People who furnish small flats and guest rooms want a reading lamp with the look of an old surveyor's stand. It must fold for the carton and for moving house. The product is a folding tripod table lamp with a shade and adjustable height. One person opens it and sets it without tools. It stands indoors on desks and sideboards, where people lean on it and knock it.

The maker is a small furnishing workshop working in wood, brass and lampshades. It has no money for moulds, and its folding machines work only along straight lines.

The lamp uses the workshop's stocked E27 lampholder (M10 × 1 entry, 40 mm threaded barrel) and a 9 W LED bulb, 60 mm across and 108 mm long. It plugs into 230 V two-pin outlets that have no earth.

| Need | Target or limit |
|---|---|
| Volume | 1,500 a year |
| Works cost | ₹4,000 at most |
| Height at lowest setting | 680 mm at most |
| Shade's lower edge above table | 330 mm at least |
| Height adjustment | 45 mm at least |
| Standing room | within a 450 mm circle |
| Folded stand, shade and bulb off | fits a 130 × 130 × 560 mm box |
| Shade, taken off | fits a 320 × 320 × 260 mm box |
| Mass | 2.1 kg at most |
| Hand leaning on top of the stand | 100 N down |
| Push down on the light | 30 N without slipping, set by fingers (0.3 N m) |
| Hand on the shade's top rim | 30 N down, at any point |
| Stability | upright on a 6° slope at full height |
| Air between bulb and shade | 40 mm at least |
| Safety | IEC 60598, IP20 |

---

**What the loads ask**

A 100 N hand and about 18 N of lamp put 118 / 3 = 39 N on each foot. This load tries to spread the legs, so the open position needs a positive stop; friction alone will not do. The outlets have no earth, so the lamp must be Class II, with sheathed cord right into an insulating holder.

**Keeping three legs open**

| Question | Options | Choice and reason |
|---|---|---|
| What stops the spread? | Shoulders at the top hinges; arms to a common slider | Arms. With feet 192 mm from the axis and hinges at 40 mm, a shoulder takes 39.3 × 152 = 6.0 N m. The arms' stops take 2.5 N m, and the legs move together. |
| How is height set? | Telescopic legs; sliding column | Column. It needs one clamp, while the legs need three settings to stay level. Its bore also carries the cord. |
| Leg material? | Brass; wood | Wood. Six slats of 13 × 17 × 298 mm would weigh about 3.3 kg in brass, over the limit for the whole lamp. |
| Shade? | Moulded; cloth on a frame | Cloth. A mould is ruled out. |

Each leg is a pair of slats, 275 mm between pivots and leaning 23°. They straddle a hub lug above and a spreader arm below. The arm runs 132 mm from a central spider to the knee, at 21°, and continues to a ball foot. The ball centres are 332 mm apart.

**The stop inside the arm**

The foot lies 44 mm outside the knee, so the table turns the arm upward about its rivet. With no help from friction at the feet, the moment is 39.3 × 44.3 + 16.7 × 47.3 = 2,530 N mm.

Each spider ear passes its rivet by 26 mm, and a ramp in the arm's kerf comes up flat beneath it. Contact centres 22 mm from the rivet, so it carries 2,530 / 22 = 115 N. Over 7.9 × 4.5 mm that is about 3 MPa on the wood. The lamp's own weight keeps the stop closed.

The ear is 4.5 × 6 mm. At its 3.2 mm rivet hole the section modulus is 22.9 mm³, which gives 110 MPa.

**A slider that does not jam**

A user may pull one leg alone, which loads the spider 24 mm off centre. A 6 mm plate sliding on the column would jam: at a friction of 0.24, drag is 2 × 0.24 × 24 / 6 = 1.9 times the drive. A 36 mm sleeve brings that to about 0.32.

Nylon washers at the pivots give friction to hold the stand folded. Wave washers keep them pressed as the wood moves.

**Height without a twisted cord**

The column is 14 × 2.5 mm tube in a 14.29 mm bore. An M4 thumbscrew at 0.3 N m presses with 0.3 / (0.2 × 0.004) = 375 N. Taken low at 0.15, friction on both sides of the tube holds 2 × 0.15 × 375 = 112 N.

A dog-point screw in a closed keyway stops the column turning and limits its travel to 55 mm. At the bottom, the cord bush stays 7 mm above the table. At the top, the column's foot is still 2 mm through the sleeve.

**A bell from flat cloth**

A round bell curves both ways. Eight flat-sided panels, four wide and four narrow, each curve one way and can be cut flat. Their curved edges cannot be machine-folded, so a separate bias strip binds them to each rib and tape covers the seam. Four wire stays carry the frame from a ring clamped on the holder's barrel.

**Pieces, materials and processes**

Cost decides the hub. Cut from solid, it would need a bar about 99 mm across and 43 mm long, or 2.8 kg of brass. A sand casting needs only a pattern.

| Pieces | Material | Process | What it asks |
|---|---|---|---|
| Slats, arms | Acacia | Sawn, milled, drilled, stained, varnished | Grain lengthwise, broken edges, a kerf open at the end |
| Hub | Brass CC754S | Sand-cast, turned, milled, drilled | 2° draft, round inside corners |
| Spider | Brass C260 | Cut from 6 mm sheet, cross-drilled, ear tips ground | One thickness |
| Sleeve | Brass C260 | Turned from tube, reamed | Room for solder |
| Column | Brass C260 | Drawn tube, tapped, keyway milled | 9 mm bore at tapping size; 1 mm wall under the keyway |
| Feet, coupling, neck, thumbscrew | Brass C360 | Turned from bar; the neck's flats milled | Chamfers; thread reliefs |
| Cord bush | PA6 | Turned | No mould |
| Rings, ribs, stays | Steel S235 | Wire bent, welded in a jig, painted | Inside bend radius of at least one wire |
| Fitter | Steel DC01 | Cut from sheet | Weld room outside the shade ring |
| Panels, bindings, tapes | Fabric | Cut flat, glued by hand | One curve to a panel |

Bought parts are the M4 studs, washers and cap nuts, rivets, key screw, grub screw, locknut, cord grip, lampholder, shade ring, bulb, cord, switch and plug.

**Putting it together**

1. Bolt the slats to the hub. Glue the feet into the arms.
2. Solder the sleeve into the spider, rivet on the arms, and bolt this spreader between the slats.
3. Pass the column down through hub and sleeve. Fit the key screw, thumbscrew and bush, then the coupling and neck.
4. Drill and tap the entry of the holder's cap. Fit the locknut and the cap on the neck, and lock the cap with its grub screw. Feed the cord up, grip it, wire the holder and close it. Fit the switch in the cord, which comes with its plug moulded on.
5. Weld and paint the shade frame. Glue on bindings, panels, rib tapes and rim tapes in that order.
6. Seat the shade, screw down its ring and fit the bulb.

**Check against the brief**

The lamp cannot be released until the stocked holder's cap is shown to have room for its grub screw, the spider's ring, sleeve and solder and the shade's top ring are shown to be strong enough, and the buyer has said whether the 40 mm of air covers the shade's frame.

| Target | Verdict |
|---|---|
| 1,500 a year | Not timed. The processes suit it, with one pattern and no moulds, but the shade's handwork decides |
| Cost ₹4,000 | Not costed. The cast hub, flat spider, six equal slats and bought electrics serve it |
| Height 680 mm | Met: 607 mm |
| Shade edge 330 mm | Met: 377 mm |
| Adjustment 45 mm | Met: 55 mm |
| 450 mm circle | Met: 395 mm over the feet |
| Folded stand | Met: about 505 mm long, within a 110 mm circle |
| Shade box | Met: 290 × 290 × 230 mm |
| Mass 2.1 kg | To be weighed: about 1.92 kg, but wood and cloth vary |
| 100 N on stand | To be tested. Wood and ears hold: acacia bears over 5 MPa across the grain against 3, and C260 bought hard yields above 300 MPa against 110. The spider's 2 mm ring bends and twists, and shares this with the sleeve; the stress in both, and in their solder, must be worked out before release |
| 30 N on light | Met: 112 N at 0.3 N m, less the weight of the light |
| 30 N on shade rim | To be tested; by the sum, the stays and the fitter hold. Spread evenly, a stay of 5 mm wire sees 7.5 × 72 / 12.3 = 44 MPa. Should one of them take all 30 N, it sees 30 × 72 / 12.3 = 176 MPa, under S235's yield. In 4 mm wire, the 22.5 N that a stay may take at one corner would give 258 MPa, above it, before the frame's stiffness helps. The fitter takes 30 × 83 = 2,490 N mm at the edge of the holder's shoulder, across 50 mm of its sheet. At 2.5 mm thick it sees 48 MPa. At 1.5 mm it would see 133 MPa, and more at the stay's end, while DC01 can yield from 140 MPa. The top ring's long sides also bend under a hand between corners. With ends free to turn, their 3 mm wire sees 30 × 122 / 4 / 2.65 = 345 MPa, above yield; with ends held fast, half that. Only one end of each long side has a stay, so the other end also gives. Unless a sum of the whole frame's stiffness clears it, the ring needs thicker wire |
| 6° slope | Met. The line between two feet is 96 mm from the axis; even with all the mass at the raised top, 662 mm up, it tips at 8° |
| 40 mm air | Met to the cloth: over 55 mm. Open for the frame: the four bare steel stays pass about 35 mm from the bulb's neck. Whether the limit covers the frame, which has to reach the holder, is still to be asked of the buyer; if it does, the stays must bow outward and the shade needs another mount than the holder's barrel. Its fitter sits 26.5 mm below the neck's lower end and 7.3 mm outside it, so √(26.5² + 7.3²) = 27 mm away |
| IEC 60598, IP20 | To be tested; Class II layout |

I accept some weak spots. Folded, the arms lie near dead centre, so the user must draw the legs apart; pushing the spider will not open them. Held by a locknut alone, the holder could turn with the bulb, and twist and damage its live cores. That one I do not accept, so an M3 grub screw in the cap's entry bites on the neck. Its hole takes 3 mm of the 5 mm by which the entry is drawn to stand out, and whether the stocked cap has that room must be checked. The loose nylon washers at the knees are fiddly to fit. The shade takes much handwork, which suits this shop.

design.py (build123d, millimetres) builds the pieces and their assembly, and ends with product, the parts list, where each made piece names the folder of its shop programs. Its other words: bodies: what moves as one, the first standing still; joins: how the copies of a body hold; joints: a tree, each at 0 in the pose drawn; after: joints that move first; holds_by: the pair that keeps a setting, or hand, or load; lifted: off the floor for this move; stops: copies that meet at the end of a range; loops: pins that close a linkage; cables: drawn only; order: each copy with the way it comes from, and how far; show: about six seconds of the product at work; comes_out: pulls right out; in_place: wound, tied or threaded where it sits; yearly: how many are made in a year; spec: the ratings, loads, sizes and flows of such a product.

FILE: design.py
"""Folding tripod table lamp with a sliding column and a cut-corner bell shade."""
from math import asin, atan, cos, degrees, hypot, radians, sin, sqrt, tan

from build123d import *


# Linkage
HUB_PIVOT_R, SPIDER_PIVOT_R = 40, 24
LEG_PITCH, ARM_PITCH, ARM_SLOPE = 275, 132, 21
# Wood
SLAT_W, SLAT_T = 17, 13
ARM_H, ARM_W, ARM_HEAD, ARM_TAIL, ARM_NOSE_R = 16, 16, 9, 39, 3
WOOD_EDGE_R, BOLT_HOLE = 1.5, 4.5
KERF, KERF_END = 5, 18
# Ball foot
BALL_D, BALL_OUT, FOOT_NECK_D, FLANGE_D, FLANGE_T = 11.5, 8.5, 10, 13, 2.5
FOOT_HOLE, FOOT_STUD_D, FOOT_STUD_L = 6, 5.9, 16
GLUE_GROOVES, GLUE_GROOVE_W, GLUE_GROOVE_D = (5, 10), 2, 5
# Hub
HUB_D, HUB_T, HUB_CORNER_R = 52, 13, 4.5
LUG_W, LUG_R, LUG_DROP, LUG_HOLE = 20, 8, 10, 4.2
COLLAR_D, COLLAR_H, SCREW_UP = 28, 25, 19
GUIDE_BORE = 25.4 * 9 / 16  # reamed
DRAFT, CHAMFER = 2, 0.5
# Spider
SPIDER_D, SPIDER_T, SPIDER_BORE = 20, 6, 16
SLEEVE_D, SLEEVE_L, SLEEVE_LEAD = 15.9, 36, 0.3  # it keeps the spider square when one leg alone is moved
EAR_W, EAR_OUT, EAR_ROOT_R = 4.5, 26, 3
RIVET_D, RIVET_HEAD_D, RIVET_HEAD_T, RIVET_HOLE = 3, 6, 0.8, 3.2  # DIN 6791
# Pivots: M4 studs with a plain shank, ISO 7089 washers, DIN 137 wave washers, DIN 1587 cap nuts
STUD_D, STUD_PITCH, STUD_THREAD_L, HUB_STUD_L, KNEE_STUD_L = 4, 0.7, 8, 59, 55
WASHER_D, WASHER_BORE, WASHER_T = 9, 4.3, 0.8  # brass outside the slats; nylon ones inside them
WAVE_T, WAVE_GAP = 0.5, 0.7  # they keep the friction as the wood dries and swells
NUT_AF, NUT_T, NUT_H = 7, 3.2, 8
# Column
TUBE_D, TUBE_WALL, TUBE_L, TUBE_Z = 14, 2.5, 343, 10  # at its lowest it stays clear of the cord on the table
RISE, KEYWAY_W, KEYWAY_DEEP = 55, 3.7, 1.5  # at the back
KEY_D, KEY_PITCH, KEY_L, KEY_AF, DOG_D, DOG_L = 5, 0.8, 8, 2.5, 3.5, 2.5  # ISO 4028
KEY_UP, KEY_IN = 12, 1.2  # at the back of the collar
LAMP_THREAD, FINE_PITCH = 10, 1  # M10 x 1 from the column to the holder
NECK_SPIGOT_L, THREAD_DEEP, COUPLING_BORE = 25, 16, 10.2
RELIEF_W, RELIEF_DEEP, CORD_BORE = 2, 0.7, 6.8
COUPLING_D, COUPLING_H = 22, 13
BEAD_D, BEAD_H, BEAD_R, BEAD_AF = 16, 5.5, 2, 14
STEM_L, STEM_THREAD_L = 30, 21
KNOB_D, KNOB_L, KNOB_R, SCREW_D, SCREW_L, SCREW_PITCH = 17, 12, 4, 4, 13, 0.7
BUSH_D, BUSH_T, BUSH_EDGE_R = 15.5, 3, 1
BUSH_HOLE, BUSH_SPIGOT_D, BUSH_SPIGOT_L, BELL_R = 10, 9.9, 12, 3
# Shade: half widths between the wires' centres, square to the wide panels
SHADE_Z, SHADE_H = 380, 224
SHADE_LOW, SHADE_WAIST, SHADE_TOP = 142, 99, 87
SHADE_CUT = 0.7  # a wide panel's share of the shade's width
RIM_H, RIB_TAPE_W = 10, 12
CLOTH, TAPE = 0.5, 1
WIRE, WIRE_BEND_R, BUTT_GAP = 3, 4.5, 0.2
TURNING, TURNING_RELIEF, SEAM_LAP, DART = 170, 5, 0.5, 1.4
BINDING_W, BINDING_Z, BINDING_H = 16, 12, 182
FITTER_D, FITTER_BORE, FITTER_T = 68, 41, 2.5  # for an E27 holder's 40 mm barrel
STAY_WIRE, STAY_BEND_R, STAY_START, STAY_KNEE, STAY_LAP = 5, 7.5, 25, 42, 16
# Lampholder (E27, IEC 60238) and bulb
LOCKNUT_AF, LOCKNUT_T, LOCKNUT_UP = 16, 5, 11
CAP_D, CAP_H, CAP_ENTRY, CAP_WALL = 39, 34, 7, 2
GRUB_D, GRUB_PITCH, GRUB_L, GRUB_AF, GRUB_UP = 3, 0.5, 3, 1.5, 2.5  # ISO 4029, flush in the cap's entry
BARREL_D, BARREL_H, BARREL_PITCH, SHOULDER_D, SHOULDER_T = 40, 32, 2.5, 46, 3
SHADE_RING_D, SHADE_RING_H, TERMINAL_X, TERMINAL_H = 54, 10, 10, 4
E27_D, E27_L, E27_PITCH, BULB_D, BULB_L, BULB_TIP = 26.5, 22, 25.4 / 7, 60, 108, 5
GRIP_D, GRIP_H, GRIP_THREAD_L = 14, 15, 8
# Cord, switch, plug
CORD_D, CORE_D = 4, 2.2
CORD_TURN, CORD_BEND_R, CORD_ASIDE = 22, 14, 1  # out of the bush
SWITCH_L, SWITCH_W, SWITCH_H, SWITCH_END = 58, 27, 21, 35
SWITCH_AT, SWITCH_TURN = (151, 17), -15
ROCKER_L, ROCKER_W, ROCKER_THROW = 16, 10, 20
PLUG_AT, PLUG_L, PLUG_W, PLUG_H, PLUG_PINS = (435, 58), 42, 35, 14, 19

# Places that follow from the sizes
KNEE_R = SPIDER_PIVOT_R + ARM_PITCH * cos(radians(ARM_SLOPE))
KNEE_Z = BALL_D / 2 + (ARM_TAIL + BALL_OUT) * sin(radians(ARM_SLOPE))
SPIDER_Z = KNEE_Z + ARM_PITCH * sin(radians(ARM_SLOPE))
LEG_LEAN = degrees(asin((KNEE_R - HUB_PIVOT_R) / LEG_PITCH))
PIVOT_Z = KNEE_Z + LEG_PITCH * cos(radians(LEG_LEAN))
HUB_Z = PIVOT_Z + LUG_DROP
SLAT_HEAD = LUG_DROP / cos(radians(LEG_LEAN))
SLAT_TOE_IN = degrees(atan((LUG_W - ARM_W) / 2 / LEG_PITCH))
COUPLING_Z = TUBE_Z + TUBE_L
NECK_Z, NECK_H = COUPLING_Z + COUPLING_H, BEAD_H + STEM_L
CAP_Z = NECK_Z + BEAD_H + LOCKNUT_UP + LOCKNUT_T
GRIP_Z, HOLDER_Z = CAP_Z + CAP_ENTRY, CAP_Z + CAP_H
FITTER_Z = HOLDER_Z + SHOULDER_T
FOLDED_KNEE_R = SLAT_W / 2 + (ARM_W / 2 + WASHER_T + SLAT_T - WOOD_EDGE_R / 2) * tan(radians(30))  # where the legs meet
FOLD = LEG_LEAN + degrees(asin((HUB_PIVOT_R - FOLDED_KNEE_R) / LEG_PITCH))
KEY_Z = HUB_Z + KEY_UP
KEYWAY_Z = KEY_Z - RISE / 2 - TUBE_Z  # its middle, on the column
LEGS, SIDES = (210, 330, 90), (0, 90, 180, 270)
SCREW_WAY = Rot(Z=180 - LEGS[0]) * Pos(Z=SCREW_UP) * Rot(Y=90)  # in the hub; the thumbscrew stands out to the left
KEY_AXIS = Rot(Z=90 - LEGS[0]) * Pos(Z=KEY_UP) * Rot(Y=90)
GRUB_WAY = Rot(Z=90) * Pos(Z=GRUB_UP) * Rot(Y=90)  # in the holder's cap, at the back
RIB_TURN, RIB_OUT = degrees(atan(SHADE_CUT)), hypot(1, SHADE_CUT)
WIDE = (1, SHADE_CUT)  # a panel's distance and half width, in half widths of the shade
NARROW = ((1 + SHADE_CUT) / sqrt(2), (1 - SHADE_CUT) / sqrt(2))
ON_FLOOR = (Align.CENTER, Align.CENTER, Align.MIN)
HANGING = (Align.CENTER, Align.CENTER, Align.MAX)


def make_slat():
    """Along x from the hub pivot; its top is mitred level with the hub."""
    with BuildPart() as slat:
        with BuildSketch(Plane.YZ):
            RectangleRounded(SLAT_T, SLAT_W, WOOD_EDGE_R)
        extrude(amount=LEG_PITCH + SLAT_W, both=True)
        with BuildSketch(Plane.XZ):
            SlotCenterToCenter(2 * LEG_PITCH, SLAT_W)
        extrude(amount=SLAT_T, both=True, mode=Mode.INTERSECT)
        split(bisect_by=Plane((-SLAT_HEAD, 0, 0), z_dir=(1, 0, -tan(radians(LEG_LEAN)))))
        with Locations(Plane.XZ), Locations((0, 0), (LEG_PITCH, 0)):
            Hole(BOLT_HOLE / 2)
    return slat.part


def make_arm():
    """Along x from its rivet. The kerf runs out in a ramp, which comes up flat under the spider's ear and stops the open stand."""
    end = ARM_PITCH + ARM_TAIL
    with BuildPart() as arm:
        with BuildSketch(Plane.YZ.offset(-ARM_HEAD)):
            RectangleRounded(ARM_W, ARM_H, WOOD_EDGE_R)
        extrude(amount=ARM_HEAD + end)
        with BuildSketch(Plane.XZ) as side:
            Rectangle(2 * end, ARM_H)
            fillet(side.vertices(), ARM_NOSE_R)
        extrude(amount=ARM_W, both=True, mode=Mode.INTERSECT)
        Box(2 * KERF_END, KERF, ARM_H, mode=Mode.SUBTRACT)
        with Locations(Rot(Y=-ARM_SLOPE) * Pos(Z=-SPIDER_T / 2)):
            Box(4 * EAR_OUT, KERF, ARM_H, align=ON_FLOOR, mode=Mode.SUBTRACT)
        with Locations(Plane.XZ):
            Hole(RIVET_HOLE / 2)
            with Locations((ARM_PITCH, 0)):
                Hole(BOLT_HOLE / 2)
        with Locations(Plane.YZ.offset(end)):
            Hole(FOOT_HOLE / 2, FOOT_STUD_L + 2)
    return arm.part


def make_foot():
    with BuildPart() as foot:
        Cylinder(FOOT_STUD_D / 2, FOOT_STUD_L, align=HANGING)
        chamfer(foot.edges().sort_by(Axis.Z)[0], CHAMFER)
        with BuildSketch(Plane.XZ), Locations([(GLUE_GROOVE_D / 2, -z) for z in GLUE_GROOVES]):
            Rectangle(FOOT_STUD_D, GLUE_GROOVE_W, align=(Align.MIN, Align.MAX))
        revolve(mode=Mode.SUBTRACT)
        Cylinder(FLANGE_D / 2, FLANGE_T, align=ON_FLOOR)
        chamfer(foot.edges().sort_by(Axis.Z)[-1], CHAMFER)
        Cylinder(FOOT_NECK_D / 2, BALL_OUT, align=ON_FLOOR)
        with Locations((0, 0, BALL_OUT)):
            Sphere(BALL_D / 2)
    return foot.part


def star(body_d, arm_w, reach, corner_r):
    """A disc with three arms, seen from above."""
    with BuildSketch() as plan:
        Circle(body_d / 2)
        with PolarLocations(reach / 2, 3):
            Rectangle(reach, arm_w)
        fillet([v for v in plan.vertices() if hypot(v.X, v.Y) < reach], corner_r)
    return plan.sketch


def hub_blank(stock=0):
    """The hub's plate and lugs before their cheeks are cut, with stock on the top face."""
    tip, pivot = HUB_PIVOT_R + LUG_R, Vector(HUB_PIVOT_R, -LUG_DROP)
    lean = tan(radians(DRAFT))
    with BuildPart() as blank:
        with BuildSketch([Plane.XZ.rotated((0, 0, a)) for a in (0, 120, 240)]):
            with BuildLine():
                round_end = CenterArc(pivot, LUG_R, -DRAFT, DRAFT - 110)
                Polyline(round_end @ 1, (HUB_D / 2 + HUB_CORNER_R, -HUB_T), (0, -HUB_T), (0, stock),
                         (tip + (LUG_DROP + stock) * lean, stock), round_end @ 0)
            make_face()
        extrude(amount=HUB_D / 2, both=True)
    return blank.part


def make_hub():
    """Its top face is at z = 0."""
    with BuildPart() as hub:
        add(hub_blank())
        extrude(star(HUB_D, LUG_W, 2 * HUB_PIVOT_R, HUB_CORNER_R), -2 * HUB_T, dir=(0, 0, 1), mode=Mode.INTERSECT)
        Cylinder(COLLAR_D / 2, COLLAR_H, align=ON_FLOOR)
        chamfer(hub.edges().sort_by(Axis.Z)[-1], CHAMFER)
        with Locations((0, 0, COLLAR_H)):
            CounterSinkHole(GUIDE_BORE / 2, GUIDE_BORE / 2 + CHAMFER, counter_sink_angle=90)
        with PolarLocations(HUB_PIVOT_R, 3), Locations(Pos(Z=-LUG_DROP) * Rot(X=90)):
            Cylinder(LUG_HOLE / 2, LUG_W, mode=Mode.SUBTRACT)
        for way, d in ((SCREW_WAY, SCREW_D), (KEY_AXIS, KEY_D)):
            with Locations(way):
                Cylinder(d / 2, COLLAR_D, align=ON_FLOOR, mode=Mode.SUBTRACT)
    return hub.part


def make_spider():
    """Each ear reaches past its rivet, over the arm's ramp, and is bevelled flush with the arm's top."""
    with BuildPart() as spider:
        extrude(star(SPIDER_D, EAR_W, SPIDER_PIVOT_R + EAR_OUT, EAR_ROOT_R), SPIDER_T / 2, both=True)
        Hole(SPIDER_BORE / 2)
        with PolarLocations(SPIDER_PIVOT_R, 3):
            with Locations(Rot(X=90)):
                Cylinder(RIVET_HOLE / 2, EAR_W, mode=Mode.SUBTRACT)
            with Locations(Rot(Y=ARM_SLOPE) * Pos(Z=ARM_H / 2)):
                Box(4 * EAR_OUT, ARM_W, ARM_H, align=ON_FLOOR, mode=Mode.SUBTRACT)
    return spider.part


def make_sleeve():
    """Soldered into the spider; the arms' thrust passes through its length, so it cannot cock."""
    with BuildPart() as sleeve:
        Cylinder(SLEEVE_D / 2, SLEEVE_L, align=ON_FLOOR)
        Hole(GUIDE_BORE / 2)
        chamfer(sleeve.edges(Select.LAST).filter_by(GeomType.CIRCLE), SLEEVE_LEAD)
    return sleeve.part


def make_column():
    """The keyway's ends stop it both ways against the hub, and its flanks keep it from twisting the cord."""
    with BuildPart() as column:
        Cylinder(TUBE_D / 2, TUBE_L, align=ON_FLOOR)
        chamfer(column.edges().filter_by(GeomType.CIRCLE), CHAMFER)
        Hole(TUBE_D / 2 - TUBE_WALL)
        with Locations(Pos(Z=TUBE_L)):
            Hole(LAMP_THREAD / 2, THREAD_DEEP)
        with Locations(Rot(X=180)):
            Hole(BUSH_HOLE / 2, BUSH_SPIGOT_L + 2)
        with BuildSketch(Plane.XZ.offset(-TUBE_D / 2)), Locations((0, KEYWAY_Z)):
            SlotOverall(RISE + DOG_D, KEYWAY_W, rotation=90)
        extrude(amount=KEYWAY_DEEP, mode=Mode.SUBTRACT)
    return column.part


def make_bush():
    """Upside down. The cord leaves its bell mouth in any direction; the key keeps it clear of the table."""
    with BuildPart() as bush:
        Cylinder(BUSH_D / 2, BUSH_T, align=ON_FLOOR)
        fillet(bush.edges().sort_by(Axis.Z)[-1], BUSH_EDGE_R)
        Cylinder(BUSH_SPIGOT_D / 2, BUSH_SPIGOT_L, align=HANGING)
        Hole(CORD_BORE / 2)
        fillet(bush.faces().sort_by(Axis.Z)[-1].inner_wires()[0].edges(), BELL_R)
        chamfer(bush.faces().sort_by(Axis.Z)[0].edges(), CHAMFER)
    return bush.part


def make_coupling():
    """The knurled grip by which the column is raised. The neck's bead clamps it on the column's end."""
    with BuildPart() as coupling:
        Cylinder(COUPLING_D / 2, COUPLING_H, align=ON_FLOOR)
        chamfer(coupling.edges().filter_by(GeomType.CIRCLE), CHAMFER)
        Hole(COUPLING_BORE / 2)
    return coupling.part


def make_neck():
    """A spanner on the bead screws it into the column; its stem ends in the M10 x 1 thread of a lampholder's entry."""
    with BuildPart() as neck:
        Cylinder(BEAD_D / 2, BEAD_H, align=ON_FLOOR)
        fillet(neck.edges().sort_by(Axis.Z)[-1], BEAD_R)
        Box(2 * BEAD_D, BEAD_AF, BEAD_H, align=ON_FLOOR, mode=Mode.INTERSECT)
        Cylinder(LAMP_THREAD / 2, NECK_H, align=ON_FLOOR)
        chamfer(neck.edges().sort_by(Axis.Z)[-1], RELIEF_DEEP)
        with Locations((0, 0, -RELIEF_W)):
            Cylinder(LAMP_THREAD / 2, NECK_SPIGOT_L - RELIEF_W, align=HANGING)
        chamfer(neck.edges().sort_by(Axis.Z)[0], RELIEF_DEEP)
        Cylinder(LAMP_THREAD / 2 - RELIEF_DEEP, RELIEF_W, align=HANGING)
        Hole(CORD_BORE / 2)
        chamfer(neck.edges(Select.LAST).filter_by(GeomType.CIRCLE), CHAMFER)  # no sharp mouth at the cord
    return neck.part


def make_thumbscrew():
    """M4, with a knurled rim; its flat tip is at z = 0."""
    with BuildPart() as screw:
        with Locations((0, 0, SCREW_L)):
            Cylinder(KNOB_D / 2, KNOB_L, align=ON_FLOOR)
        fillet(screw.edges().filter_by(GeomType.CIRCLE), KNOB_R)
        Cylinder(SCREW_D / 2, SCREW_L, align=ON_FLOOR)
        chamfer(screw.edges().sort_by(Axis.Z)[0], CHAMFER)
    return screw.part


def flare(k, off=0):
    """The shade's profile (out, up) from the top ring down: k times a wide panel's, and off outside the wires' centres."""
    with BuildLine() as line:
        rim = Line((k * SHADE_TOP, SHADE_H), (k * SHADE_TOP, SHADE_H - RIM_H))
        upper = TangentArc(rim @ 1, (k * SHADE_WAIST, SHADE_H / 2), tangent=rim % 1)
        lower = TangentArc(upper @ 1, (k * SHADE_LOW, RIM_H), tangent=upper % 1)
        Line(lower @ 1, (k * SHADE_LOW, 0))
        fillet(line.vertices().sort_by(Axis.Y)[1], WIRE_BEND_R)
    if not off:
        return line.wire()
    both = [line.wire().offset_2d(abs(off), side=side, closed=False) for side in (Side.LEFT, Side.RIGHT)]
    return max(both, key=lambda wire: off * wire.center().X)


def inside(k, off):
    """All that lies within that profile, on both sides of the axis."""
    with BuildSketch() as area:
        with BuildLine():
            add(flare(k, off))
            Polyline((k * SHADE_TOP + off, SHADE_H), (0, SHADE_H), (0, 0), (k * SHADE_LOW + off, 0))
        make_face()
        mirror(about=Plane.YZ)
    return area.sketch


def turning(r, z, radius, thick, way):
    """The section of cloth that is turned round a ring's wire at (r, z): over it (way 1) or under it (-1)."""
    with BuildSketch() as section:
        with BuildLine():
            CenterArc((r, z), radius + thick / 2, 0, way * TURNING)
        trace(line_width=thick)
    return section.sketch


def corners(half):
    return [Vector(half, s * SHADE_CUT * half).rotate(Axis.Z, a) for a in SIDES for s in (-1, 1)]


def octagon(half, off, corner_r):
    with BuildSketch() as plan:
        Polygon(corners(half), align=None)
        offset(amount=off, kind=Kind.INTERSECTION)
        fillet(plan.vertices(), corner_r)
    return plan.sketch


def ring_path(half):
    """A ring's centre line; it is butt-welded in the middle of a wide side."""
    last, *others = corners(half)
    with BuildLine() as line:
        FilletPolyline((half, BUTT_GAP / 2), *others, last, (half, -BUTT_GAP / 2), radius=WIRE_BEND_R)
    return line.wire()


def rib_path():
    path = flare(RIB_OUT)
    return Plane.XZ * path.trim(WIRE / 2 / path.length, 1 - WIRE / 2 / path.length)


def stay_path():
    """From under the fitter up to a lap along the top of a rib."""
    z = FITTER_Z - SHADE_Z - STAY_WIRE / 2
    lap = [(RIB_OUT * SHADE_TOP - (WIRE + STAY_WIRE) / 2, SHADE_H - STAY_WIRE - down) for down in (STAY_LAP, 0)]
    with BuildLine() as line:
        FilletPolyline((STAY_START, z), (STAY_KNEE, z), *lap, radius=STAY_BEND_R)
    return Plane.XZ * line.wire()


def make_wire(path, d=WIRE):
    with BuildPart() as wire:
        with BuildSketch(Plane(path @ 0, z_dir=path % 0)):
            Circle(d / 2)
        sweep(path=path)
    return wire.part


def make_bottom_ring():
    return make_wire(ring_path(SHADE_LOW))


def make_top_ring():
    return make_wire(ring_path(SHADE_TOP))


def make_rib():
    return make_wire(rib_path())


def make_stay():
    return make_wire(stay_path(), STAY_WIRE)


def make_fitter():
    with BuildPart() as fitter:
        Cylinder(FITTER_D / 2, FITTER_T, align=ON_FLOOR)
        Hole(FITTER_BORE / 2)
    return fitter.part


def make_panel(out, across):
    """It faces +x, is turned round both rings, and at each side is glued between a rib's binding and its tape."""
    with BuildPart() as panel:
        with BuildSketch(Plane.XZ):
            add(inside(out, WIRE / 2 + CLOTH))
            add(inside(out, WIRE / 2), mode=Mode.SUBTRACT)
            split(bisect_by=Plane.YZ)
        extrude(amount=SHADE_LOW, both=True)
        with BuildSketch(Plane.YZ):
            add(inside(across, SEAM_LAP))
        extrude(amount=2 * SHADE_LOW, mode=Mode.INTERSECT)
        for half, z, way in ((SHADE_LOW, 0, -1), (SHADE_TOP, SHADE_H, 1)):
            with BuildSketch(Plane.XZ):
                add(turning(out * half, z, WIRE / 2, CLOTH, way))
            extrude(amount=across * half - TURNING_RELIEF, both=True)
    return panel.part


def make_wide_panel():
    return make_panel(*WIDE)


def make_narrow_panel():
    return make_panel(*NARROW)


def shade_corner(hand, off):
    """The shade's body behind one rib, which lies toward +x."""
    with BuildPart() as corner:
        for (out, _), turn, mode in ((WIDE, -RIB_TURN, Mode.ADD), (NARROW, 45 - RIB_TURN, Mode.INTERSECT)):
            with BuildSketch(Plane.XZ.rotated((0, 0, hand * turn))):
                add(inside(out, off))
            extrude(amount=SHADE_LOW, both=True, mode=mode)
    return corner.part


def make_rib_tape(hand):
    """It covers a seam from rim tape to rim tape."""
    with BuildPart() as tape:
        add(shade_corner(hand, WIRE / 2 + CLOTH + TAPE))
        add(shade_corner(hand, WIRE / 2 + CLOTH), mode=Mode.SUBTRACT)
        with Locations((SHADE_LOW, hand * TAPE, SHADE_H / 2)):
            Box(SHADE_LOW, RIB_TAPE_W, SHADE_H - 2 * RIM_H, mode=Mode.INTERSECT)
    return tape.part


def rib_ridge(hand, d):
    """A wire of this size along a rib, and the wedge that spreads from it into the corner."""
    path, inward = rib_path(), Vector(-1, 0).rotate(Axis.Z, hand * (45 / 2 - RIB_TURN))
    with BuildPart() as ridge:
        with BuildSketch(Plane(path @ 0, x_dir=inward, z_dir=path % 0)):
            RegularPolygon(WIRE, 3, align=(Align.MAX, Align.CENTER))
            offset(amount=d / 2)
        sweep(path=path)
    return ridge.part

def make_binding(hand):
    """The seam allowance of two panels. It passes round the back of their rib, and a wing laps on to each.
    It is a bias strip, since a panel's own curved edge cannot be folded"""
    with BuildPart() as binding:
        add(shade_corner(hand, WIRE / 2))
        add(shade_corner(hand, WIRE / 2 - CLOTH) - rib_ridge(hand, WIRE + 2 * CLOTH), mode=Mode.SUBTRACT)
        add(rib_ridge(hand, WIRE), mode=Mode.SUBTRACT)
        with Locations((SHADE_LOW, 0, BINDING_Z)):
            Box(SHADE_LOW, BINDING_W, BINDING_H, align=ON_FLOOR, mode=Mode.INTERSECT)
    return binding.part

def make_rim_tape(half, way):
    """A band round a rim, with the ring's wire at z = 0. Its edge is turned over the wire and darted at the corners."""
    lie = WIRE / 2 + CLOTH
    with BuildPart() as tape:
        with BuildSketch():
            add(octagon(half, lie + TAPE, 2 * TAPE))
            add(octagon(half, lie, TAPE), mode=Mode.SUBTRACT)
        extrude(amount=-way * RIM_H)
        for (out, across), first in ((WIDE, 0), (NARROW, 45)):
            with BuildPart(mode=Mode.PRIVATE) as flap:
                with BuildSketch(Plane.XZ):
                    add(turning(out * half, 0, lie, TAPE, way))
                extrude(amount=half, both=True)
                for s in (-1, 1):
                    split(bisect_by=Plane((out * half, s * (across * half - DART / 2), 0), z_dir=(tan(radians(22.5)), -s, 0)))
            with PolarLocations(0, 4, first):
                add(flap.part)
        with Locations(Rot(Z=90) * Pos(half)):
            Box(4 * WIRE, BUTT_GAP, 4 * RIM_H, mode=Mode.SUBTRACT)
    return tape.part


def make_washer(thick=WASHER_T):
    with BuildPart() as washer:
        Cylinder(WASHER_D / 2, thick, align=ON_FLOOR)
        Hole(WASHER_BORE / 2)
    return washer.part


def make_stud(length):
    with BuildPart() as stud:
        Cylinder(STUD_D / 2, length)
    return stud.part


def make_rivet():
    """Semi-tubular, as set: its end is rolled over and its shank does not swell."""
    with BuildPart() as rivet:
        Cylinder(RIVET_HEAD_D / 2, ARM_W + 2 * RIVET_HEAD_T)
        fillet(rivet.edges().filter_by(GeomType.CIRCLE), RIVET_HEAD_T / 2)
        Cylinder(RIVET_HEAD_D, ARM_W, mode=Mode.SUBTRACT)
        Cylinder(RIVET_D / 2, ARM_W)
    return rivet.part


def make_key():
    """A set screw with a dog point, which is at z = 0."""
    with BuildPart() as key:
        Cylinder(DOG_D / 2, DOG_L, align=ON_FLOOR)
        with Locations((0, 0, DOG_L)):
            Cylinder(KEY_D / 2, KEY_L - DOG_L, align=ON_FLOOR)
        with BuildSketch(Plane.XY.offset(KEY_L)):
            RegularPolygon(KEY_AF / 2, 6, major_radius=False)
        extrude(amount=-KEY_AF, mode=Mode.SUBTRACT)
    return key.part


def make_grub():
    """A set screw with a cup point, which is at z = 0. It locks the holder's cap to the neck."""
    with BuildPart() as grub:
        Cylinder(GRUB_D / 2, GRUB_L, align=ON_FLOOR)
        with BuildSketch(Plane.XY.offset(GRUB_L)):
            RegularPolygon(GRUB_AF / 2, 6, major_radius=False)
        extrude(amount=-GRUB_AF, mode=Mode.SUBTRACT)
    return grub.part


def make_nut(flats, high, d, dome=0):
    with BuildPart() as nut:
        with BuildSketch():
            RegularPolygon(flats / 2, 6, major_radius=False)
        extrude(amount=high)
        if dome:
            Cylinder(0.47 * flats, dome, align=ON_FLOOR)
            fillet(nut.edges().sort_by(Axis.Z)[-1], 0.46 * flats)
        Cylinder(d / 2, 1.2 * d, align=ON_FLOOR, mode=Mode.SUBTRACT)
    return nut.part


def make_holder_cap():
    with BuildPart() as cap:
        with Locations((0, 0, CAP_ENTRY - CAP_WALL)):
            Cylinder(CAP_D / 2, CAP_H - CAP_ENTRY + CAP_WALL, align=ON_FLOOR)
        fillet(cap.edges().sort_by(Axis.Z)[0], 10)
        offset(amount=-CAP_WALL, openings=cap.faces().sort_by(Axis.Z)[-1])
        Cylinder(BEAD_D / 2, CAP_ENTRY, align=ON_FLOOR)
        Hole(LAMP_THREAD / 2)
        with Locations(GRUB_WAY):
            Cylinder(GRUB_D / 2, BEAD_D, align=ON_FLOOR, mode=Mode.SUBTRACT)
    return cap.part


def make_lampholder():
    with BuildPart() as holder:
        Cylinder(SHOULDER_D / 2, SHOULDER_T, align=ON_FLOOR)
        Cylinder(BARREL_D / 2, BARREL_H, align=ON_FLOOR)
        Cylinder(CAP_D / 2 - CAP_WALL, TERMINAL_H + 2, align=HANGING)  # screws into the cap
        Cylinder(CAP_D / 2 - 2 * CAP_WALL, TERMINAL_H + 2, align=HANGING, mode=Mode.SUBTRACT)
        with Locations((-TERMINAL_X, 0), (TERMINAL_X, 0)):
            Box(6, 6, TERMINAL_H, align=HANGING)
        with Locations((0, 0, BARREL_H)):
            Hole(E27_D / 2, E27_L)
    return holder.part


def make_shade_ring():
    with BuildPart() as ring:
        Cylinder(SHADE_RING_D / 2, SHOULDER_T, align=ON_FLOOR)
        Cylinder(SHOULDER_D / 2, SHADE_RING_H, align=ON_FLOOR)
        Hole(BARREL_D / 2)
    return ring.part


def make_cord_grip():
    with BuildPart() as grip:
        Cone(GRIP_D / 2, LAMP_THREAD / 2, GRIP_H, align=ON_FLOOR)
        Hole(CORD_D / 2)
        Cylinder(LAMP_THREAD / 2, GRIP_THREAD_L, align=ON_FLOOR, mode=Mode.SUBTRACT)
    return grip.part


def make_bulb():
    with BuildPart() as bulb:
        with BuildSketch(Plane.XZ):
            with BuildLine():
                globe = CenterArc((0, BULB_L - BULB_D / 2), BULB_D / 2, 90, -115)
                Polyline(globe @ 1, (E27_D / 2, E27_L + 2 * BULB_TIP), (E27_D / 2, BULB_TIP), (BULB_TIP, 0), (0, 0), globe @ 0)
            make_face()
        revolve()
    return bulb.part


def make_switch():
    """Two rounded shells, with a nose for the cord at each end."""
    with BuildPart() as switch:
        with BuildSketch():
            SlotOverall(SWITCH_L, SWITCH_W)
        extrude(amount=SWITCH_H / 2, both=True)
        fillet(switch.edges().filter_by(Plane.XY), SWITCH_H / 3)
        with BuildSketch():  # the seam
            SlotOverall(SWITCH_L + 1, SWITCH_W + 1)
            SlotOverall(SWITCH_L - 1, SWITCH_W - 1, mode=Mode.SUBTRACT)
        extrude(amount=0.3, both=True, mode=Mode.SUBTRACT)
        Cylinder(CORD_D / 2 + 2, 2 * SWITCH_END, rotation=(0, 90, 0))
        with Locations((0, 0, SWITCH_H / 2)):
            Box(ROCKER_L + 3, ROCKER_W + 0.6, ROCKER_L, mode=Mode.SUBTRACT)
    return switch.part


def make_rocker():
    with BuildPart() as rocker:
        Box(ROCKER_L, ROCKER_W, 6)
        fillet(rocker.edges().group_by(Axis.Z)[-1], 1)
    return rocker.part


def make_plug():
    """Indian two-pin pattern."""
    with BuildPart() as plug:
        with BuildSketch():
            with Locations((PLUG_L, 0)):
                Trapezoid(PLUG_W, PLUG_L, 74, rotation=90, align=(Align.CENTER, Align.MIN))
        extrude(amount=PLUG_H / 2, both=True)
        fillet(plug.edges(), 3)
        with Locations(Plane.YZ.offset(PLUG_L)), GridLocations(PLUG_PINS, 0, 2, 1):
            Cylinder(2.5, 16, align=ON_FLOOR)
    return plug.part


# Where the pieces stand
hub_pivots = [Rot(Z=a) * Pos(HUB_PIVOT_R, 0, PIVOT_Z) for a in LEGS]
knees = [Rot(Z=a) * Pos(KNEE_R, 0, KNEE_Z) for a in LEGS]
spider_pins = [Rot(Z=a) * Pos(SPIDER_PIVOT_R, 0, SPIDER_Z) for a in LEGS]
arms = [pin * Rot(Y=ARM_SLOPE) for pin in spider_pins]
slats = [pivot * Rot(Y=90 - LEG_LEAN) * Pos(Y=s * (LUG_W / 2 + WASHER_T + SLAT_T / 2)) * Rot(Z=-s * SLAT_TOE_IN)
         for pivot in hub_pivots for s in (-1, 1)]
cheeks = [pivot * Rot(X=-s * 90) * Pos(Z=w / 2) for pivots, w in ((hub_pivots, LUG_W), (knees, ARM_W))
          for pivot in pivots for s in (-1, 1)]
cord_way, shade = Rot(Z=CORD_TURN), Pos(Z=SHADE_Z)
ribs = [shade * Rot(Z=a + s * RIB_TURN) for s in (1, -1) for a in SIDES]
switch = Pos(*SWITCH_AT, SWITCH_H / 2) * Rot(Z=SWITCH_TURN)
rocker = switch * Pos(Z=SWITCH_H / 2 - 1)

if __name__ == "__main__":
    slat, arm, foot, washer, rib, stay = make_slat(), make_arm(), make_foot(), make_washer(), make_rib(), make_stay()
    wave, cap_nut, rivet = make_washer(WAVE_T), make_nut(NUT_AF, NUT_T, STUD_D, NUT_H), make_rivet()
    hub_stud, knee_stud = make_stud(HUB_STUD_L), make_stud(KNEE_STUD_L)
    wide, narrow, left_tape, right_tape = make_wide_panel(), make_narrow_panel(), make_rib_tape(-1), make_rib_tape(1)
    left_binding, right_binding = make_binding(-1), make_binding(1)
    assembly = Compound(children=[
        Pos(Z=HUB_Z) * Rot(Z=LEGS[0]) * make_hub(),  # Hub-1
        Pos(Z=SPIDER_Z) * Rot(Z=LEGS[0]) * make_spider(),  # Spider-1
        Pos(Z=SPIDER_Z - SPIDER_T / 2) * make_sleeve(),  # Sleeve-1
        *[at * slat for at in slats],  # Slat
        *[at * arm for at in arms],  # Arm
        *[at * Pos(ARM_PITCH + ARM_TAIL) * Rot(Y=90) * foot for at in arms],  # Foot
        *[at * Rot(X=90) * rivet for at in spider_pins],  # Rivet
        *[at * Rot(X=90) * hub_stud for at in hub_pivots],  # Hub stud
        *[at * Rot(X=90) * knee_stud for at in knees],  # Knee stud
        *[at * washer for at in cheeks],  # Friction washer
        *[at * Pos(Z=WASHER_T + SLAT_T) * washer for at in cheeks],  # Washer
        *[at * Pos(Z=2 * WASHER_T + SLAT_T) * wave for at in cheeks],  # Wave washer
        *[at * Pos(Z=2 * WASHER_T + SLAT_T + WAVE_GAP) * cap_nut for at in cheeks],  # Cap nut
        Pos(-TUBE_D / 2, 0, HUB_Z + SCREW_UP) * Rot(Y=-90) * make_thumbscrew(),  # Thumbscrew-1
        Pos(Z=TUBE_Z) * make_column(),  # Column-1
        Pos(0, TUBE_D / 2 - KEY_IN, KEY_Z) * Rot(X=-90) * make_key(),  # Key screw-1
        Pos(Z=TUBE_Z) * Rot(X=180) * make_bush(),  # Cord bush-1
        Pos(Z=COUPLING_Z) * make_coupling(),  # Coupling-1
        Pos(Z=NECK_Z) * make_neck(),  # Neck-1
        Pos(Z=CAP_Z - LOCKNUT_T) * make_nut(LOCKNUT_AF, LOCKNUT_T, LAMP_THREAD),  # Locknut-1
        Pos(Z=CAP_Z) * make_holder_cap(),  # Holder cap-1
        Pos(Z=CAP_Z) * GRUB_WAY * Pos(Z=LAMP_THREAD / 2) * make_grub(),  # Grub screw-1
        Pos(Z=GRIP_Z) * make_cord_grip(),  # Cord grip-1
        Pos(Z=HOLDER_Z) * make_lampholder(),  # Lampholder-1
        Pos(Z=FITTER_Z + FITTER_T) * make_shade_ring(),  # Shade ring-1
        Pos(Z=HOLDER_Z + BARREL_H - E27_L) * make_bulb(),  # Bulb-1
        Pos(Z=FITTER_Z) * make_fitter(),  # Fitter-1
        shade * Rot(Z=90) * make_bottom_ring(),  # Bottom ring-1
        shade * Pos(Z=SHADE_H) * Rot(Z=90) * make_top_ring(),  # Top ring-1
        *[at * rib for at in ribs],  # Rib
        *[at * stay for at in ribs[:4]],  # Stay
        *[at * right_binding for at in ribs[:4]],  # Right binding
        *[at * left_binding for at in ribs[4:]],  # Left binding
        *[shade * Rot(Z=a) * wide for a in SIDES],  # Wide panel
        *[shade * Rot(Z=a + 45) * narrow for a in SIDES],  # Narrow panel
        *[at * right_tape for at in ribs[:4]],  # Right rib tape
        *[at * left_tape for at in ribs[4:]],  # Left rib tape
        shade * make_rim_tape(SHADE_LOW, -1),  # Bottom rim tape-1
        shade * Pos(Z=SHADE_H) * make_rim_tape(SHADE_TOP, 1),  # Top rim tape-1
        switch * make_switch(),  # Cord switch-1
        rocker * Rot(Y=-ROCKER_THROW / 2) * make_rocker(),  # Rocker-1
        Pos(*PLUG_AT, PLUG_H / 2) * make_plug(),  # Plug-1
    ])


def copies(name, *numbers):
    return [f"{name}-{n}" for n in numbers]


def leg_copies(name, n):
    """The four copies of a pivot's small part on leg n: two at the hub, two at the knee."""
    return copies(name, 2 * n - 1, 2 * n, 2 * n + 5, 2 * n + 6)


def spot(place, x=0, y=0, z=0):
    return list((place * Pos(x, y, z)).position)


def toward(place, x=0, y=0, z=0):
    return list(Vector(spot(place, x, y, z)) - place.position)


def pivot_of(place):
    return {"at": spot(place), "axis": toward(place, y=1)}


def thread(male, d, z0, z1, pitch=FINE_PITCH, place=Pos()):
    return {"male": male, "d": d, "pitch": pitch, "from": spot(place, z=z0), "to": spot(place, z=z1)}


def made(name, material, finish, *threads):
    return {name: {"folder": name.lower().replace(" ", "_"), "material": material, "finish": finish, "threads": list(threads)}}


def bought(name, material, finish, *threads, **more):
    return {"bought": name, "material": material, "finish": finish, "threads": list(threads), **more}


def bought_stud(length):
    ends = [thread(True, STUD_D, s * length / 2, s * (length / 2 - STUD_THREAD_L), STUD_PITCH) for s in (-1, 1)]
    return bought(f"double-end stud M4x{length} with a plain shank", "bolt steel 23MnB4", "zinc steel", *ends)


def put(copy, source, travel):
    return {"put": [copy], "from": source, "travel": travel}


def bolt_up(pivot, first):
    """A washer, a wave washer and a cap nut on each end of a stud."""
    return [put(f"{name}-{first + i}", toward(pivot, y=s), 6) for i, s in enumerate((-1, 1)) for name in PIVOT_ENDS]


WOOD = "acacia"
WIRE_STEEL = "mild steel S235"
STAIN, CREAM, BROWN = "#8a4010 wood", "#efdca8 fabric", "#3a2014 fabric"
HOLDER = "E27 lampholder 250 V 4 A, Class II, M10x1 entry"
SWITCH = "inline cord switch 250 V 2 A"
PIVOT_ENDS = ("Washer", "Wave washer", "Cap nut")
UP, DOWN, THREE, FOUR = [0, 0, 1], [0, 0, -1], (1, 2, 3), (1, 2, 3, 4)
PANELS = copies("Wide panel", *FOUR) + copies("Narrow panel", *FOUR)
RIB_TAPES = copies("Right rib tape", *FOUR) + copies("Left rib tape", *FOUR)
BINDINGS = copies("Right binding", *FOUR) + copies("Left binding", *FOUR)
RIBS, STAYS = copies("Rib", *range(1, 9)), copies("Stay", *FOUR)
RINGS, RIM_TAPES = ["Bottom ring-1", "Top ring-1"], ["Bottom rim tape-1", "Top rim tape-1"]
SEAMS = [(f"Wide panel-{n % 4 + 1}", f"Narrow panel-{(n - n // 4) % 4 + 1}") for n in range(8)]

product = {
    "name": "Folding tripod table lamp",
    "yearly": 1500,
    "pieces": {
        **made("Slat", WOOD, STAIN),
        **made("Arm", WOOD, STAIN),
        **made("Foot", "brass C360", "brass"),
        **made("Hub", "brass CC754S", "brass", thread(False, SCREW_D, GUIDE_BORE / 2, COLLAR_D / 2, SCREW_PITCH, SCREW_WAY),
               thread(False, KEY_D, GUIDE_BORE / 2, COLLAR_D / 2, KEY_PITCH, KEY_AXIS)),
        **made("Spider", "brass C260", "brass"),
        **made("Sleeve", "brass C260", "brass"),
        **made("Thumbscrew", "brass C360", "blackened brass", thread(True, SCREW_D, 0, SCREW_L - RELIEF_W, SCREW_PITCH)),
        **made("Column", "brass C260", "brass", thread(False, LAMP_THREAD, TUBE_L - THREAD_DEEP, TUBE_L)),
        **made("Cord bush", "PA6", "#3a2a10 plastic"),
        **made("Coupling", "brass C360", "brass"),
        **made("Neck", "brass C360", "brass",
               thread(True, LAMP_THREAD, -NECK_SPIGOT_L, -RELIEF_W), thread(True, LAMP_THREAD, NECK_H - STEM_THREAD_L, NECK_H)),
        **made("Bottom ring", WIRE_STEEL, "white paint"),
        **made("Top ring", WIRE_STEEL, "white paint"),
        **made("Rib", WIRE_STEEL, "white paint"),
        **made("Stay", WIRE_STEEL, "white paint"),
        **made("Fitter", "steel DC01", "white paint"),
        **made("Right binding", "fabric", CREAM),
        **made("Left binding", "fabric", CREAM),
        **made("Wide panel", "fabric", CREAM),
        **made("Narrow panel", "fabric", CREAM),
        **made("Right rib tape", "fabric", BROWN),
        **made("Left rib tape", "fabric", BROWN),
        **made("Bottom rim tape", "fabric", BROWN),
        **made("Top rim tape", "fabric", BROWN),
        "Rivet": bought(f"semi-tubular rivet {RIVET_D}x{ARM_W + 2} to DIN 6791", "brass C260", "brass", set=True),
        "Key screw": bought(f"dog-point set screw M{KEY_D}x{KEY_L} to ISO 4028", "alloy steel 42CrMo4", "blackened steel",
                            thread(True, KEY_D, DOG_L, KEY_L, KEY_PITCH)),
        "Hub stud": bought_stud(HUB_STUD_L),
        "Knee stud": bought_stud(KNEE_STUD_L),
        "Friction washer": {"bought": "NYLON M4", "finish": "black plastic"},
        "Washer": {"bought": "ISO7089 M4", "finish": "brass"},
        "Wave washer": {"bought": "DIN137 M4", "finish": "brass"},
        "Cap nut": {"bought": "DIN1587 M4", "finish": "brass"},
        "Locknut": {"bought": "ISO4035 M10x1", "finish": "brass"},
        "Cord grip": bought("nylon collet cord grip M10x1", "PA6", "white plastic", thread(False, LAMP_THREAD, 0, GRIP_THREAD_L)),
        "Holder cap": bought(HOLDER, "PBT-GF30 V0", "white plastic", thread(False, LAMP_THREAD, 0, CAP_ENTRY),
                             thread(False, GRUB_D, LAMP_THREAD / 2, BEAD_D / 2, GRUB_PITCH, GRUB_WAY)),
        "Grub screw": bought(f"cup-point set screw M{GRUB_D}x{GRUB_L} to ISO 4029", "alloy steel 42CrMo4", "blackened steel",
                             thread(True, GRUB_D, 0, GRUB_L, GRUB_PITCH)),
        "Lampholder": bought(HOLDER, "PBT-GF30 V0", "white plastic", thread(True, BARREL_D, SHOULDER_T, BARREL_H, BARREL_PITCH),
                             thread(False, E27_D, BARREL_H - E27_L, BARREL_H, E27_PITCH)),
        "Shade ring": bought("E27 shade ring 40x2.5", "PBT-GF30 V0", "white plastic", thread(False, BARREL_D, 0, SHADE_RING_H, BARREL_PITCH)),
        "Bulb": bought("E27 bulb A60, LED, 230 V 9 W", "PC", "white plastic", thread(True, E27_D, BULB_TIP, E27_L, E27_PITCH), grams=35),
        "Cord switch": bought(SWITCH, "PC V0", "black plastic", grams=18),
        "Rocker": bought(SWITCH, "PC V0", "black plastic"),
        "Plug": bought("two-pin mains plug 250 V 6 A, moulded on its cord", "PVC", "black plastic"),
    },
    "bodies": {
        "hub": ["Hub-1", "Key screw-1", "Cord switch-1", "Plug-1"],  # switch and plug lie loose on the table and follow the cord
        **{f"leg {n}": [*copies("Slat", 2 * n - 1, 2 * n), f"Hub stud-{n}", f"Knee stud-{n}",
                        *[copy for name in ("Friction washer", *PIVOT_ENDS) for copy in leg_copies(name, n)]] for n in THREE},
        **{f"arm {n}": [f"Arm-{n}", f"Foot-{n}", f"Rivet-{n}"] for n in THREE},
        "spider": ["Spider-1", "Sleeve-1"],
        "thumbscrew": ["Thumbscrew-1"],
        "column": ["Column-1", "Cord bush-1", "Coupling-1", "Neck-1", "Locknut-1", "Holder cap-1",
                   "Grub screw-1", "Cord grip-1", "Lampholder-1",
                   "Shade ring-1", "Bulb-1", "Fitter-1", *RINGS, *RIBS, *STAYS, *BINDINGS, *PANELS, *RIB_TAPES, *RIM_TAPES],
        "rocker": ["Rocker-1"],
    },
    "joins": [
        *[[f"Foot-{n}", f"Arm-{n}", "glue"] for n in THREE],
        *[[f"Rivet-{n}", f"Arm-{n}", "stake"] for n in THREE],
        ["Sleeve-1", "Spider-1", "solder"],  # soft solder, which leaves the ears hard
        ["Cord bush-1", "Column-1", "glue"],  # epoxy
        ["Neck-1", "Column-1", "glue"], ["Key screw-1", "Hub-1", "glue"],
        *[[nut, f"{stud} stud-{n}", "glue"] for n in THREE for nut, stud in zip(leg_copies("Cap nut", n), ("Hub", "Hub", "Knee", "Knee"))],
        *[[rib, ring, "weld"] for rib in RIBS for ring in RINGS],
        *[[stay, other, "weld"] for stay, rib in zip(STAYS, RIBS) for other in (rib, "Fitter-1")],
        *[[panel, other, "glue"] for panel in PANELS for other in RINGS + RIM_TAPES],
        *[[binding, rib, "glue"] for binding, rib in zip(BINDINGS, RIBS)],
        *[[panel, other, "glue"] for panels, *others in zip(SEAMS, RIBS, BINDINGS, RIB_TAPES) for panel in panels for other in others],
    ],

    "joints": [
        {"name": "fold", "type": "hinge", "on": "hub", "moves": "leg 1", **pivot_of(hub_pivots[0]), "range": [0, FOLD],
         "lifted": True, "holds_by": ["Friction washer-1", "Hub-1"]},
        *[{"name": f"leg {n}", "type": "hinge", "on": "hub", "moves": f"leg {n}", **pivot_of(at)} for n, at in enumerate(hub_pivots[1:], 2)],
        *[{"name": f"knee {n}", "type": "hinge", "on": f"leg {n}", "moves": f"arm {n}", **pivot_of(at)} for n, at in enumerate(knees, 1)],
        {"name": "spider", "type": "slide", "on": "hub", "moves": "spider", "at": [0, 0, SPIDER_Z], "axis": UP},
        {"name": "thumbscrew", "type": "screw", "on": "hub", "moves": "thumbscrew", "at": [0, 0, HUB_Z + SCREW_UP],
         "axis": [-1, 0, 0], "pitch": SCREW_PITCH, "range": [0, 11 * 360], "comes_out": True},
        {"name": "height", "type": "slide", "on": "hub", "moves": "column", "at": [0, 0, HUB_Z], "axis": UP,
         "range": [0, RISE], "after": {"thumbscrew": 360}, "holds_by": ["Thumbscrew-1", "Column-1"]},
        {"name": "switch", "type": "hinge", "on": "hub", "moves": "rocker", **pivot_of(rocker), "range": [0, ROCKER_THROW]},
    ],
    "loops": [{"between": [f"arm {n}", "spider"], **pivot_of(at)} for n, at in enumerate(spider_pins, 1)],
    "stops": [
        {"joint": "fold", "at": 0, "between": ["Arm-1", "Spider-1"]},
        {"joint": "fold", "at": FOLD, "between": ["Slat-2", "Slat-3"]},
        *[{"joint": "height", "at": end, "between": ["Key screw-1", "Column-1"]} for end in (0, RISE)],
        {"joint": "thumbscrew", "at": 0, "between": ["Thumbscrew-1", "Column-1"]},
    ],

    "cables": [
        # Class II: sheathed two-core cord from the plug to the switch, which breaks one core, and on up the column.
        {"d": CORD_D, "finish": "black plastic", "through": [
            ["hub", [*PLUG_AT, PLUG_H / 2], [-1, 0, 0]], ["hub", [385, 40, CORD_D / 2], [-1, -0.8, 0]],
            ["hub", [280, -18, CORD_D / 2], [-1, 0, 0]], ["hub", spot(switch, SWITCH_END), toward(switch, -1)]]},
        {"d": CORD_D, "finish": "black plastic", "through": [
            ["hub", spot(switch, -SWITCH_END), toward(switch, -1)], ["hub", [70, 34, CORD_D / 2], [-1, -0.5, 0]],
            ["column", spot(cord_way, CORD_BEND_R - CORD_ASIDE, 0, CORD_D / 2), toward(cord_way, -1)],
            ["column", spot(cord_way, -CORD_ASIDE, 0, CORD_BEND_R + CORD_D / 2), UP], ["column", [0, 0, GRIP_Z + GRIP_H], UP]]},
        # Its live and neutral cores, from the grip to the holder's terminals
        *[{"d": CORE_D, "finish": f"{colour} plastic", "through": [
            ["column", [s * CORE_D / 2, 0, GRIP_Z + GRIP_H], UP], ["column", [s * TERMINAL_X, 0, HOLDER_Z - TERMINAL_H], [s, 0, 1]]]}
          for s, colour in ((1, "brown"), (-1, "blue"))],
    ],
    "order": [
        {"put": ["Hub-1"]},
        *[step for n, at in enumerate(hub_pivots, 1) for step in (
            put(f"Hub stud-{n}", toward(at, y=1), 45),
            *[put(f"{name}-{2 * n - 1 + i}", toward(at, y=s), 20) for i, s in enumerate((-1, 1)) for name in ("Friction washer", "Slat")],
            *bolt_up(at, 2 * n - 1))],
        *[{"group": f"arm {n}", "steps": [{"put": [f"Arm-{n}"]}, put(f"Foot-{n}", toward(at, 1), 20)]} for n, at in enumerate(arms, 1)],
        {"group": "spreader", "steps": [
            {"put": ["Spider-1"]}, put("Sleeve-1", UP, 10),
            *[step for n, at in enumerate(spider_pins, 1) for step in (
                put(f"@arm {n}", toward(at, 1), 45), put(f"Rivet-{n}", toward(at, y=1), 20))]]},
        put("@spreader", DOWN, 60),
        *[step for n, at in enumerate(knees, 1) for step in (
            *[put(copy, DOWN, 18) for copy in leg_copies("Friction washer", n)[2:]],
            put(f"Knee stud-{n}", toward(at, y=1), 55), *bolt_up(at, 2 * n + 5))],
        put("Column-1", UP, 320),
        put("Key screw-1", [0, 1, 0], 10),  # run down to the keyway's floor, then eased off
        put("Thumbscrew-1", [-1, 0, 0], 10),
        put("Cord bush-1", DOWN, 15),
        put("Coupling-1", UP, 15),
        put("Neck-1", UP, 28),
        *[put(f"{name}-1", UP, 35) for name in ("Locknut", "Holder cap")],
        put("Grub screw-1", [0, 1, 0], 10),
        # The cord is fed up, gripped and wired before the lampholder closes its cap
        *[put(f"{name}-1", UP, 35) for name in ("Cord grip", "Lampholder")],
        {"put": ["Cord switch-1", "Rocker-1"], "from": [0, 1, 0], "travel": 40},
        put("Plug-1", UP, 20),
        {"group": "shade", "steps": [
            {"put": ["Bottom ring-1"]},
            {"put": RIBS, "from": UP, "travel": 20},
            put("Top ring-1", UP, 20),
            *[put(stay, DOWN, 230) for stay in STAYS],
            put("Fitter-1", UP, 200),
            *[put(binding, toward(at, -1, 0, -1), 20) for binding, at in zip(BINDINGS, ribs)],
            *[{"put": [panel], "in_place": "wound"} for panel in PANELS],
            *[put(tape, toward(at, 1), 20) for tape, at in zip(RIB_TAPES, ribs)],
            *[{"put": [tape], "in_place": "wound"} for tape in RIM_TAPES]]},
        put("@shade", UP, 90),
        put("Shade ring-1", UP, 200),
        put("Bulb-1", UP, 200),
    ],
    "show": [
        {"move": {"fold": FOLD}, "seconds": 1.2}, {"move": {"fold": 0}, "seconds": 1.2},
        {"move": {"thumbscrew": 360}, "seconds": 0.5}, {"move": {"height": RISE}, "seconds": 1}, {"move": {"thumbscrew": 0}, "seconds": 0.5},
        {"move": {"switch": ROCKER_THROW}, "seconds": 0.3}, {"light": True, "seconds": 1.5},
    ],
    "spec": {"volts": 230, "watts": 9, "ip": 20, "size": [None, None, SHADE_Z + SHADE_H + WIRE / 2 + CLOTH + TAPE], "grams": 1920,
             "mates": [["Neck-1", "M10x1"]],
             "loads": [{"on": "Hub-1", "newtons": 100, "way": DOWN}, {"on": "Coupling-1", "newtons": 30, "way": DOWN},
                       {"on": "Top ring-1", "newtons": 30, "way": DOWN}]},
}
